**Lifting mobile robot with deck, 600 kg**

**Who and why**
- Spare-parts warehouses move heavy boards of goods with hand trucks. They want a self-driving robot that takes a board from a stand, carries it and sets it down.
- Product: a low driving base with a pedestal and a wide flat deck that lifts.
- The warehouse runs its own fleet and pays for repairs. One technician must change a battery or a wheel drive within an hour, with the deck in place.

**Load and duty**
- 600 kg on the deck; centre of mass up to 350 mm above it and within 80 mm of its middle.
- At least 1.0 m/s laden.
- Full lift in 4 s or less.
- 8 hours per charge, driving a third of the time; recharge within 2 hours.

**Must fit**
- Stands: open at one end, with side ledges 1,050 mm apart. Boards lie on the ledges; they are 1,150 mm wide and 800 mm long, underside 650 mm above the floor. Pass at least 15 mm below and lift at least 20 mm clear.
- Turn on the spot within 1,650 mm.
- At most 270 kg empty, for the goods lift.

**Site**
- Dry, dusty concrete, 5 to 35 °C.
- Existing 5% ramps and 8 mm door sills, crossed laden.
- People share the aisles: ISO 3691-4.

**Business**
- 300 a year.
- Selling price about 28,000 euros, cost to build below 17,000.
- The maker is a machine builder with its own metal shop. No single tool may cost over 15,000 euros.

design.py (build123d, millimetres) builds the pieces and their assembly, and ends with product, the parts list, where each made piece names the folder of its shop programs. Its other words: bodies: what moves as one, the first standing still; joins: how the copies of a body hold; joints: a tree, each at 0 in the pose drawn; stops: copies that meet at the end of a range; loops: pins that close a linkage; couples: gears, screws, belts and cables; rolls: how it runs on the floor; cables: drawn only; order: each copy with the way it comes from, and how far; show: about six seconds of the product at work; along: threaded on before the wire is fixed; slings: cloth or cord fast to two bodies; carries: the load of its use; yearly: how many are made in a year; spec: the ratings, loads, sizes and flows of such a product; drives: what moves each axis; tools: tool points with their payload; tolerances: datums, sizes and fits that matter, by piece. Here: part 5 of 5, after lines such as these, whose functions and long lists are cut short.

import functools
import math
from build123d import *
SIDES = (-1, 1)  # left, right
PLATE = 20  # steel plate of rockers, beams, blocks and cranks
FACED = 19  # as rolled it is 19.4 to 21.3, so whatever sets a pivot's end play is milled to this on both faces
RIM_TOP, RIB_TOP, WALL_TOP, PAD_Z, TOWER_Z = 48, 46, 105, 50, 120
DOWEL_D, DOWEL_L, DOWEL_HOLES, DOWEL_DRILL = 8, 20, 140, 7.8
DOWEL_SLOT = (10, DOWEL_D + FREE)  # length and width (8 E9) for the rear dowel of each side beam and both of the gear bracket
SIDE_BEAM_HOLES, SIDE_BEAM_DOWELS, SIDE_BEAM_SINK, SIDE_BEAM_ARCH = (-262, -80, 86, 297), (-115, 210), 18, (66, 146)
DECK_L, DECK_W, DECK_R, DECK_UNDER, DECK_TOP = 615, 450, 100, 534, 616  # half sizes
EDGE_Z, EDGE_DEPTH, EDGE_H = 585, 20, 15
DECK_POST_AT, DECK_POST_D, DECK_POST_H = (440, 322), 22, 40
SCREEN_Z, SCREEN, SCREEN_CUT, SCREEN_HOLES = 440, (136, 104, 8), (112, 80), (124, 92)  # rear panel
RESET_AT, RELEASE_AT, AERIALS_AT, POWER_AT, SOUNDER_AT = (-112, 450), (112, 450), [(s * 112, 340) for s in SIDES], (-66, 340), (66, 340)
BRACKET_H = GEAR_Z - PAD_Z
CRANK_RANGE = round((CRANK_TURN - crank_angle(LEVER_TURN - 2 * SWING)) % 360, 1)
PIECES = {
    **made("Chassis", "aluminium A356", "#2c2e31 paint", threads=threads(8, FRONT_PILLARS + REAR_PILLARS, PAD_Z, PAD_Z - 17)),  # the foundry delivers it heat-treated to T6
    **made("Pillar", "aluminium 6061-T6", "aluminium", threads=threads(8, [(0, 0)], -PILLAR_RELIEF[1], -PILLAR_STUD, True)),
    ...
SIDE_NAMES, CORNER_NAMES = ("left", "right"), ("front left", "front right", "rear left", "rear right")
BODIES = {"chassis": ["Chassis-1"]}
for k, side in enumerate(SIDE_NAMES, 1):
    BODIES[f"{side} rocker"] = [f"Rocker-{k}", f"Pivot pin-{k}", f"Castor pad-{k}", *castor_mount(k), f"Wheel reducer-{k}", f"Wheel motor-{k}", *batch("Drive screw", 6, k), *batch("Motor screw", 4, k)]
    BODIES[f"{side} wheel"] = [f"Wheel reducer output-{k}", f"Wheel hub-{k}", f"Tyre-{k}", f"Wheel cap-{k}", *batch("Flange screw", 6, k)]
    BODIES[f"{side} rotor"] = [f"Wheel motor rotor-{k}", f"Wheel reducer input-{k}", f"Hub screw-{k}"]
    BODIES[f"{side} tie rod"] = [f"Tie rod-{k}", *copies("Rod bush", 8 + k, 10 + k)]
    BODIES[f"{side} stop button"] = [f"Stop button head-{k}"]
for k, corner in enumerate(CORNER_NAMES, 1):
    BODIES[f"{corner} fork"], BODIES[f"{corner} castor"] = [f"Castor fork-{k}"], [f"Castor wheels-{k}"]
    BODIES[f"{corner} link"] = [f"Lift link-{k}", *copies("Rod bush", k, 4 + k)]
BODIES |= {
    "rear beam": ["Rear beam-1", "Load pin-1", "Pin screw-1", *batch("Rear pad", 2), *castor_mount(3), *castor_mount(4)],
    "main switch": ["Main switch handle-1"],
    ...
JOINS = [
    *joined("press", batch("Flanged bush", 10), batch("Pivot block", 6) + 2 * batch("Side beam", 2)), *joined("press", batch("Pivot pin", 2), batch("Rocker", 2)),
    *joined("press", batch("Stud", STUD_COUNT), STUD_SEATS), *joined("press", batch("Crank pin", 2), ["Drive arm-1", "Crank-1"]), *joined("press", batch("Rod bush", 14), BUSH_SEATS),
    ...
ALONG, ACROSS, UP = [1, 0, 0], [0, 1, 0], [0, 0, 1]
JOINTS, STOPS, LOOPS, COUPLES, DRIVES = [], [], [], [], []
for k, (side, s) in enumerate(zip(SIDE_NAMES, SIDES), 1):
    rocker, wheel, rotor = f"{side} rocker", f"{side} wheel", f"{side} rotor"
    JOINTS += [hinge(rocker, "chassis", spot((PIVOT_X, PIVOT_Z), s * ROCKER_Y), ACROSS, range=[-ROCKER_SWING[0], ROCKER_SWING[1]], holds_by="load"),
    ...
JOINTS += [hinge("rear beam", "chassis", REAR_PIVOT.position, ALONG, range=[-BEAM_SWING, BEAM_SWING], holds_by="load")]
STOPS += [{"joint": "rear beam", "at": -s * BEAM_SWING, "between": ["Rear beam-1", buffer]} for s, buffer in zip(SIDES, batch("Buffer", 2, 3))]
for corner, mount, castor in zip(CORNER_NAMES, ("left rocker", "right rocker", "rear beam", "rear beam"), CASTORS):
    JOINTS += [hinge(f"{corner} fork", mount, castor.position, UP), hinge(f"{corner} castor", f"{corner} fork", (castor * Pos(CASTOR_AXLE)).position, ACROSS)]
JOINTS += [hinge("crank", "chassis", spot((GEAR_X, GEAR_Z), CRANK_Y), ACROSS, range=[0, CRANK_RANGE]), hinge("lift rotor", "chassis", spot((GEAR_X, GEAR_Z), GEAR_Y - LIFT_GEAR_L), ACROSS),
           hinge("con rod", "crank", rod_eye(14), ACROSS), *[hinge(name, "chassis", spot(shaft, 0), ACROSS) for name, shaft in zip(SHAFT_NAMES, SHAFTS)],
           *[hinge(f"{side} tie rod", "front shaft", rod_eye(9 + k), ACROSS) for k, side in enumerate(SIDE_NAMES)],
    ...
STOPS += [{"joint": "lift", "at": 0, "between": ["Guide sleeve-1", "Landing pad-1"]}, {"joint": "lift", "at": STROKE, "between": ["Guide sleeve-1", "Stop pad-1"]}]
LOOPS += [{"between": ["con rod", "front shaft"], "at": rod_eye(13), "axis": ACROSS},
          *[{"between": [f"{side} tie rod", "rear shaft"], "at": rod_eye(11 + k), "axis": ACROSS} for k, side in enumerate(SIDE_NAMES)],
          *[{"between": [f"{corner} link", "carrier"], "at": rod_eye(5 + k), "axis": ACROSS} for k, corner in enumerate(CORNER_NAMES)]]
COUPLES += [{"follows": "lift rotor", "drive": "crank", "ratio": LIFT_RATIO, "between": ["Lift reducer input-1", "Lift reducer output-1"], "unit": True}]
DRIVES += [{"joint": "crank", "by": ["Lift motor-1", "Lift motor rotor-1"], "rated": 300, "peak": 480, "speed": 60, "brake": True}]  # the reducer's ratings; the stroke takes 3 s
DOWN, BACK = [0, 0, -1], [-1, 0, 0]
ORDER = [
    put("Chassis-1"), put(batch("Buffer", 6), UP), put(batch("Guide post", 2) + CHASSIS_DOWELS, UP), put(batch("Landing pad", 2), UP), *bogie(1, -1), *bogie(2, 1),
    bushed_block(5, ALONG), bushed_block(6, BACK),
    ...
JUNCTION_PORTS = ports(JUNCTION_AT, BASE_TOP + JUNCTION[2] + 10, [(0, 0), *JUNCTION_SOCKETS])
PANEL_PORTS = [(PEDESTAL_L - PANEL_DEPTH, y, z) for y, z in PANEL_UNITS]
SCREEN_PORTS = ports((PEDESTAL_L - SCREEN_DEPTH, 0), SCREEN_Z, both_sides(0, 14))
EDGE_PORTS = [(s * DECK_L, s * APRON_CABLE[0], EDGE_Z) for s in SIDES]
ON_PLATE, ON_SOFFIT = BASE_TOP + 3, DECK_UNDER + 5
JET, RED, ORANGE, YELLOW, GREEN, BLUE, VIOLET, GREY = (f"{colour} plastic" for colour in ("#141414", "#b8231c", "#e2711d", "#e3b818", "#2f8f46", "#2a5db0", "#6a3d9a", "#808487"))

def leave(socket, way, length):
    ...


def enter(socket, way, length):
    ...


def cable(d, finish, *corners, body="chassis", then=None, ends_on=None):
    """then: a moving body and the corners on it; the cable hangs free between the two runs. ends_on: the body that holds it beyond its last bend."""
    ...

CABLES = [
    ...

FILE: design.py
    cable(4, YELLOW, *leave(JUNCTION_PORTS[8], UP, 18), (375, 185, 311), (416, 150, ON_PLATE), (416, -165, ON_PLATE), (394, -165, RESET_AT[1]), *enter(PANEL_PORTS[0], BACK, 18), body="carrier"),
    cable(4, GREY, *leave(JUNCTION_PORTS[10], UP, 25), (394, 245, 345), (394, 245, RELEASE_AT[1]), *enter(PANEL_PORTS[1], BACK, 18), body="carrier"),
    cable(4, GREY, *leave(JUNCTION_PORTS[7], UP, 18), (370, 150, 311), (404, 110, ON_PLATE), (404, POWER_AT[0], ON_PLATE), *enter(PANEL_PORTS[4], BACK, 27), body="carrier"),
    cable(4, GREY, *leave(JUNCTION_PORTS[6], UP, 18), (350, 120, 311), (385, 100, ON_PLATE), (385, SOUNDER_AT[0], ON_PLATE), *enter(PANEL_PORTS[5], BACK, 27), body="carrier"),
    cable(4, JET, *leave(JUNCTION_PORTS[1], UP, 18), (282, 110, 311), (282, 70, ON_PLATE), (282, -88, ON_PLATE), (395, -88, ON_PLATE), (395, -88, SCREEN_Z), *enter(SCREEN_PORTS[0], BACK, 19), body="carrier"),
    *[cable(3, YELLOW, *leave(socket, UP, 274), (s * 520, socket[1], 567), *enter(edge, [-s, 0, 0], 25), body="carrier") for s, socket, edge in zip(SIDES, JUNCTION_PORTS[4::5], EDGE_PORTS)],
]


def slot_width(foot, thickness, *along):
    """The band of each dowel's slot, given at its round end."""
    return {"features": [{"at": [x + DOWEL_SLOT[0] / 2, foot + DOWEL_L / 4, thickness / 2], "size": [-0.015, 0.02]} for x in along]}


PAYLOAD = 600
product = {
    "name": "Warehouse lifting mobile robot, 600 kg, with deck carrier",
    "yearly": 300,
    "pieces": PIECES, "bodies": BODIES, "joins": JOINS, "joints": JOINTS, "stops": STOPS, "loops": LOOPS, "couples": COUPLES, "drives": DRIVES,
    "slings": [["Bellows-1", "chassis", "carrier"]],
    "rolls": {"along": BACK, "wheels": [[f"{side} wheel", f"Tyre-{k}"] for k, side in enumerate(SIDE_NAMES, 1)] + [[f"{corner} castor", f"Castor wheels-{k}"] for k, corner in enumerate(CORNER_NAMES, 1)]},
    "tools": [{"on": "Deck top-1", "at": [0, 0, DECK_TOP], "payload_kg": PAYLOAD}],
    "carries": [{"on": ["Deck mat-1"], "newtons": round(PAYLOAD * 9.81)}],
    # 48 V rail, from the battery (31.5 Ah, 60 A, 100 A breaker). The isolator is the main switch on the pedestal's rear: it lies in the pack's disconnect loop
    #   (two 10 mm2 leads), between the cells and every socket, is turned without a tool and takes a padlock. Then contactor and 10 mm2 leads to the power board,
    #   which fuses each servo drive (20 A, 60 A peak) on a twin 2.5 mm2 lead. The brake chopper shares the left drive's socket and fuse, and takes what the motors
    #   feed back above 57 V. The battery has a 40 A fuse for the 6 mm2 charging leads (30 A; its protection board keeps the rear contacts dead until docked)
    #   and a 7.5 A fuse for the converter's twin 1.5 mm2 lead, ahead of the contactor. The power button wakes it, by the trunk, the safety controller and the wake line.
    # Each drive feeds its motor and the motor's 24 V brake by one orange cable, and reads its encoder by a green one. The wheels' drives pass their
    #   safety encoders on to the safety controller, which watches the speed and sizes the scanners' fields by it.
    # 24 V rail, from the converter (8.3 A; 5 A are drawn with all three brakes open). The light board fuses four branches, each on its own lead:
    #   the computer with its cameras, 1.45 A on 3 A; the three drives' logic (0.15 A each) and their brakes (0.48 A each), 1.9 A on 4 A;
    #   the safety controller with scanners, contactor coil, screen, sounder, inertial unit and load pin, 1.05 A, or 2 A with the brake release, on 4 A;
    #   the four LED strips and the two end switches, which are the board's inputs, 0.55 A on 1.5 A.
    # 5 V rail, from the computer's USB ports (3 A): the depth camera and the two code cameras. The upper one belongs to the base, and is idle under this closed deck.
    # The safety controller feeds and reads both scanners, both bumpers and the seam's edge (yellow) and, through trunk and junction box, both stop buttons,
    #   both deck edges, the reset button and the brake release; the trunk also feeds the screen and the sounder.
    # A scanner asks for a ramped stop (SS1): the motors brake at 0.6 m/s2, and only at rest, or if the ramp is missed, does safe torque off (violet, with CAN)
    #   open and set the brakes. The fields are sized to that: 1.2 m from 1.2 m/s loaded and 1.9 m from 1.5 m/s empty, plus response and margin.
    #   A stop button runs the same ramp, then also drops the contactor's coil until it is released and reset.
    # The scanners leave a wedge beside each flank unseen, so turns on the spot are held to 0.12 m/s at the deck's corners, and driving with a field muted to 0.08 m/s.
    #   A bumper or deck edge then brakes it at 0.8 m/s2: it runs on 3 mm in a turn and 4 straight, plus response, of the deck edge's 10.
    #   After a reset the robot may creep away from an edge that is still pressed.
    # The lift motor's current weighs the load, and the load pin gives the tail's share of it: the robot doesn't drive off with its load over 100 ahead of or behind the middle.
    # The seam's edge, pressed while the lift comes down, sends the lift back up and holds it there until a reset.
    # The brake release opens safe torque off and switches 24 V, from ahead of the contactor, to both wheel brakes (grey), so that the robot can be pushed;
    #   a battery too flat to drive keeps a reserve for this.
    # CAN joins computer, safety controller, light board, drives, battery, inertial unit and load pin; the last two take 24 V from its cable. Ethernet joins the computer to the scanners and the screen.
    "cables": CABLES,
    "tolerances": {"Side beam": slot_width(TOWER_Z, FACED, SIDE_BEAM_DOWELS[1]), "Gear bracket": slot_width(-BRACKET_H, PLATE, *[s * DOWEL_HOLES / 2 for s in SIDES])},
    "order": ORDER,
    "show": [{"light": True, "seconds": 0.5}, {"move": {"roll": 600}, "seconds": 1.5}, {"move": {"crank": CRANK_RANGE}, "seconds": 1.5}, {"move": {"roll": 0}, "seconds": 1.5}, {"move": {"crank": 0}, "seconds": 1.5}],
    "spec": {"size": [2 * (DECK_L + EDGE_DEPTH), 2 * (DECK_W + EDGE_DEPTH), DECK_TOP + DECK_POST_H], "grams": 240000, "volts": 48, "run_hours": 8},
}
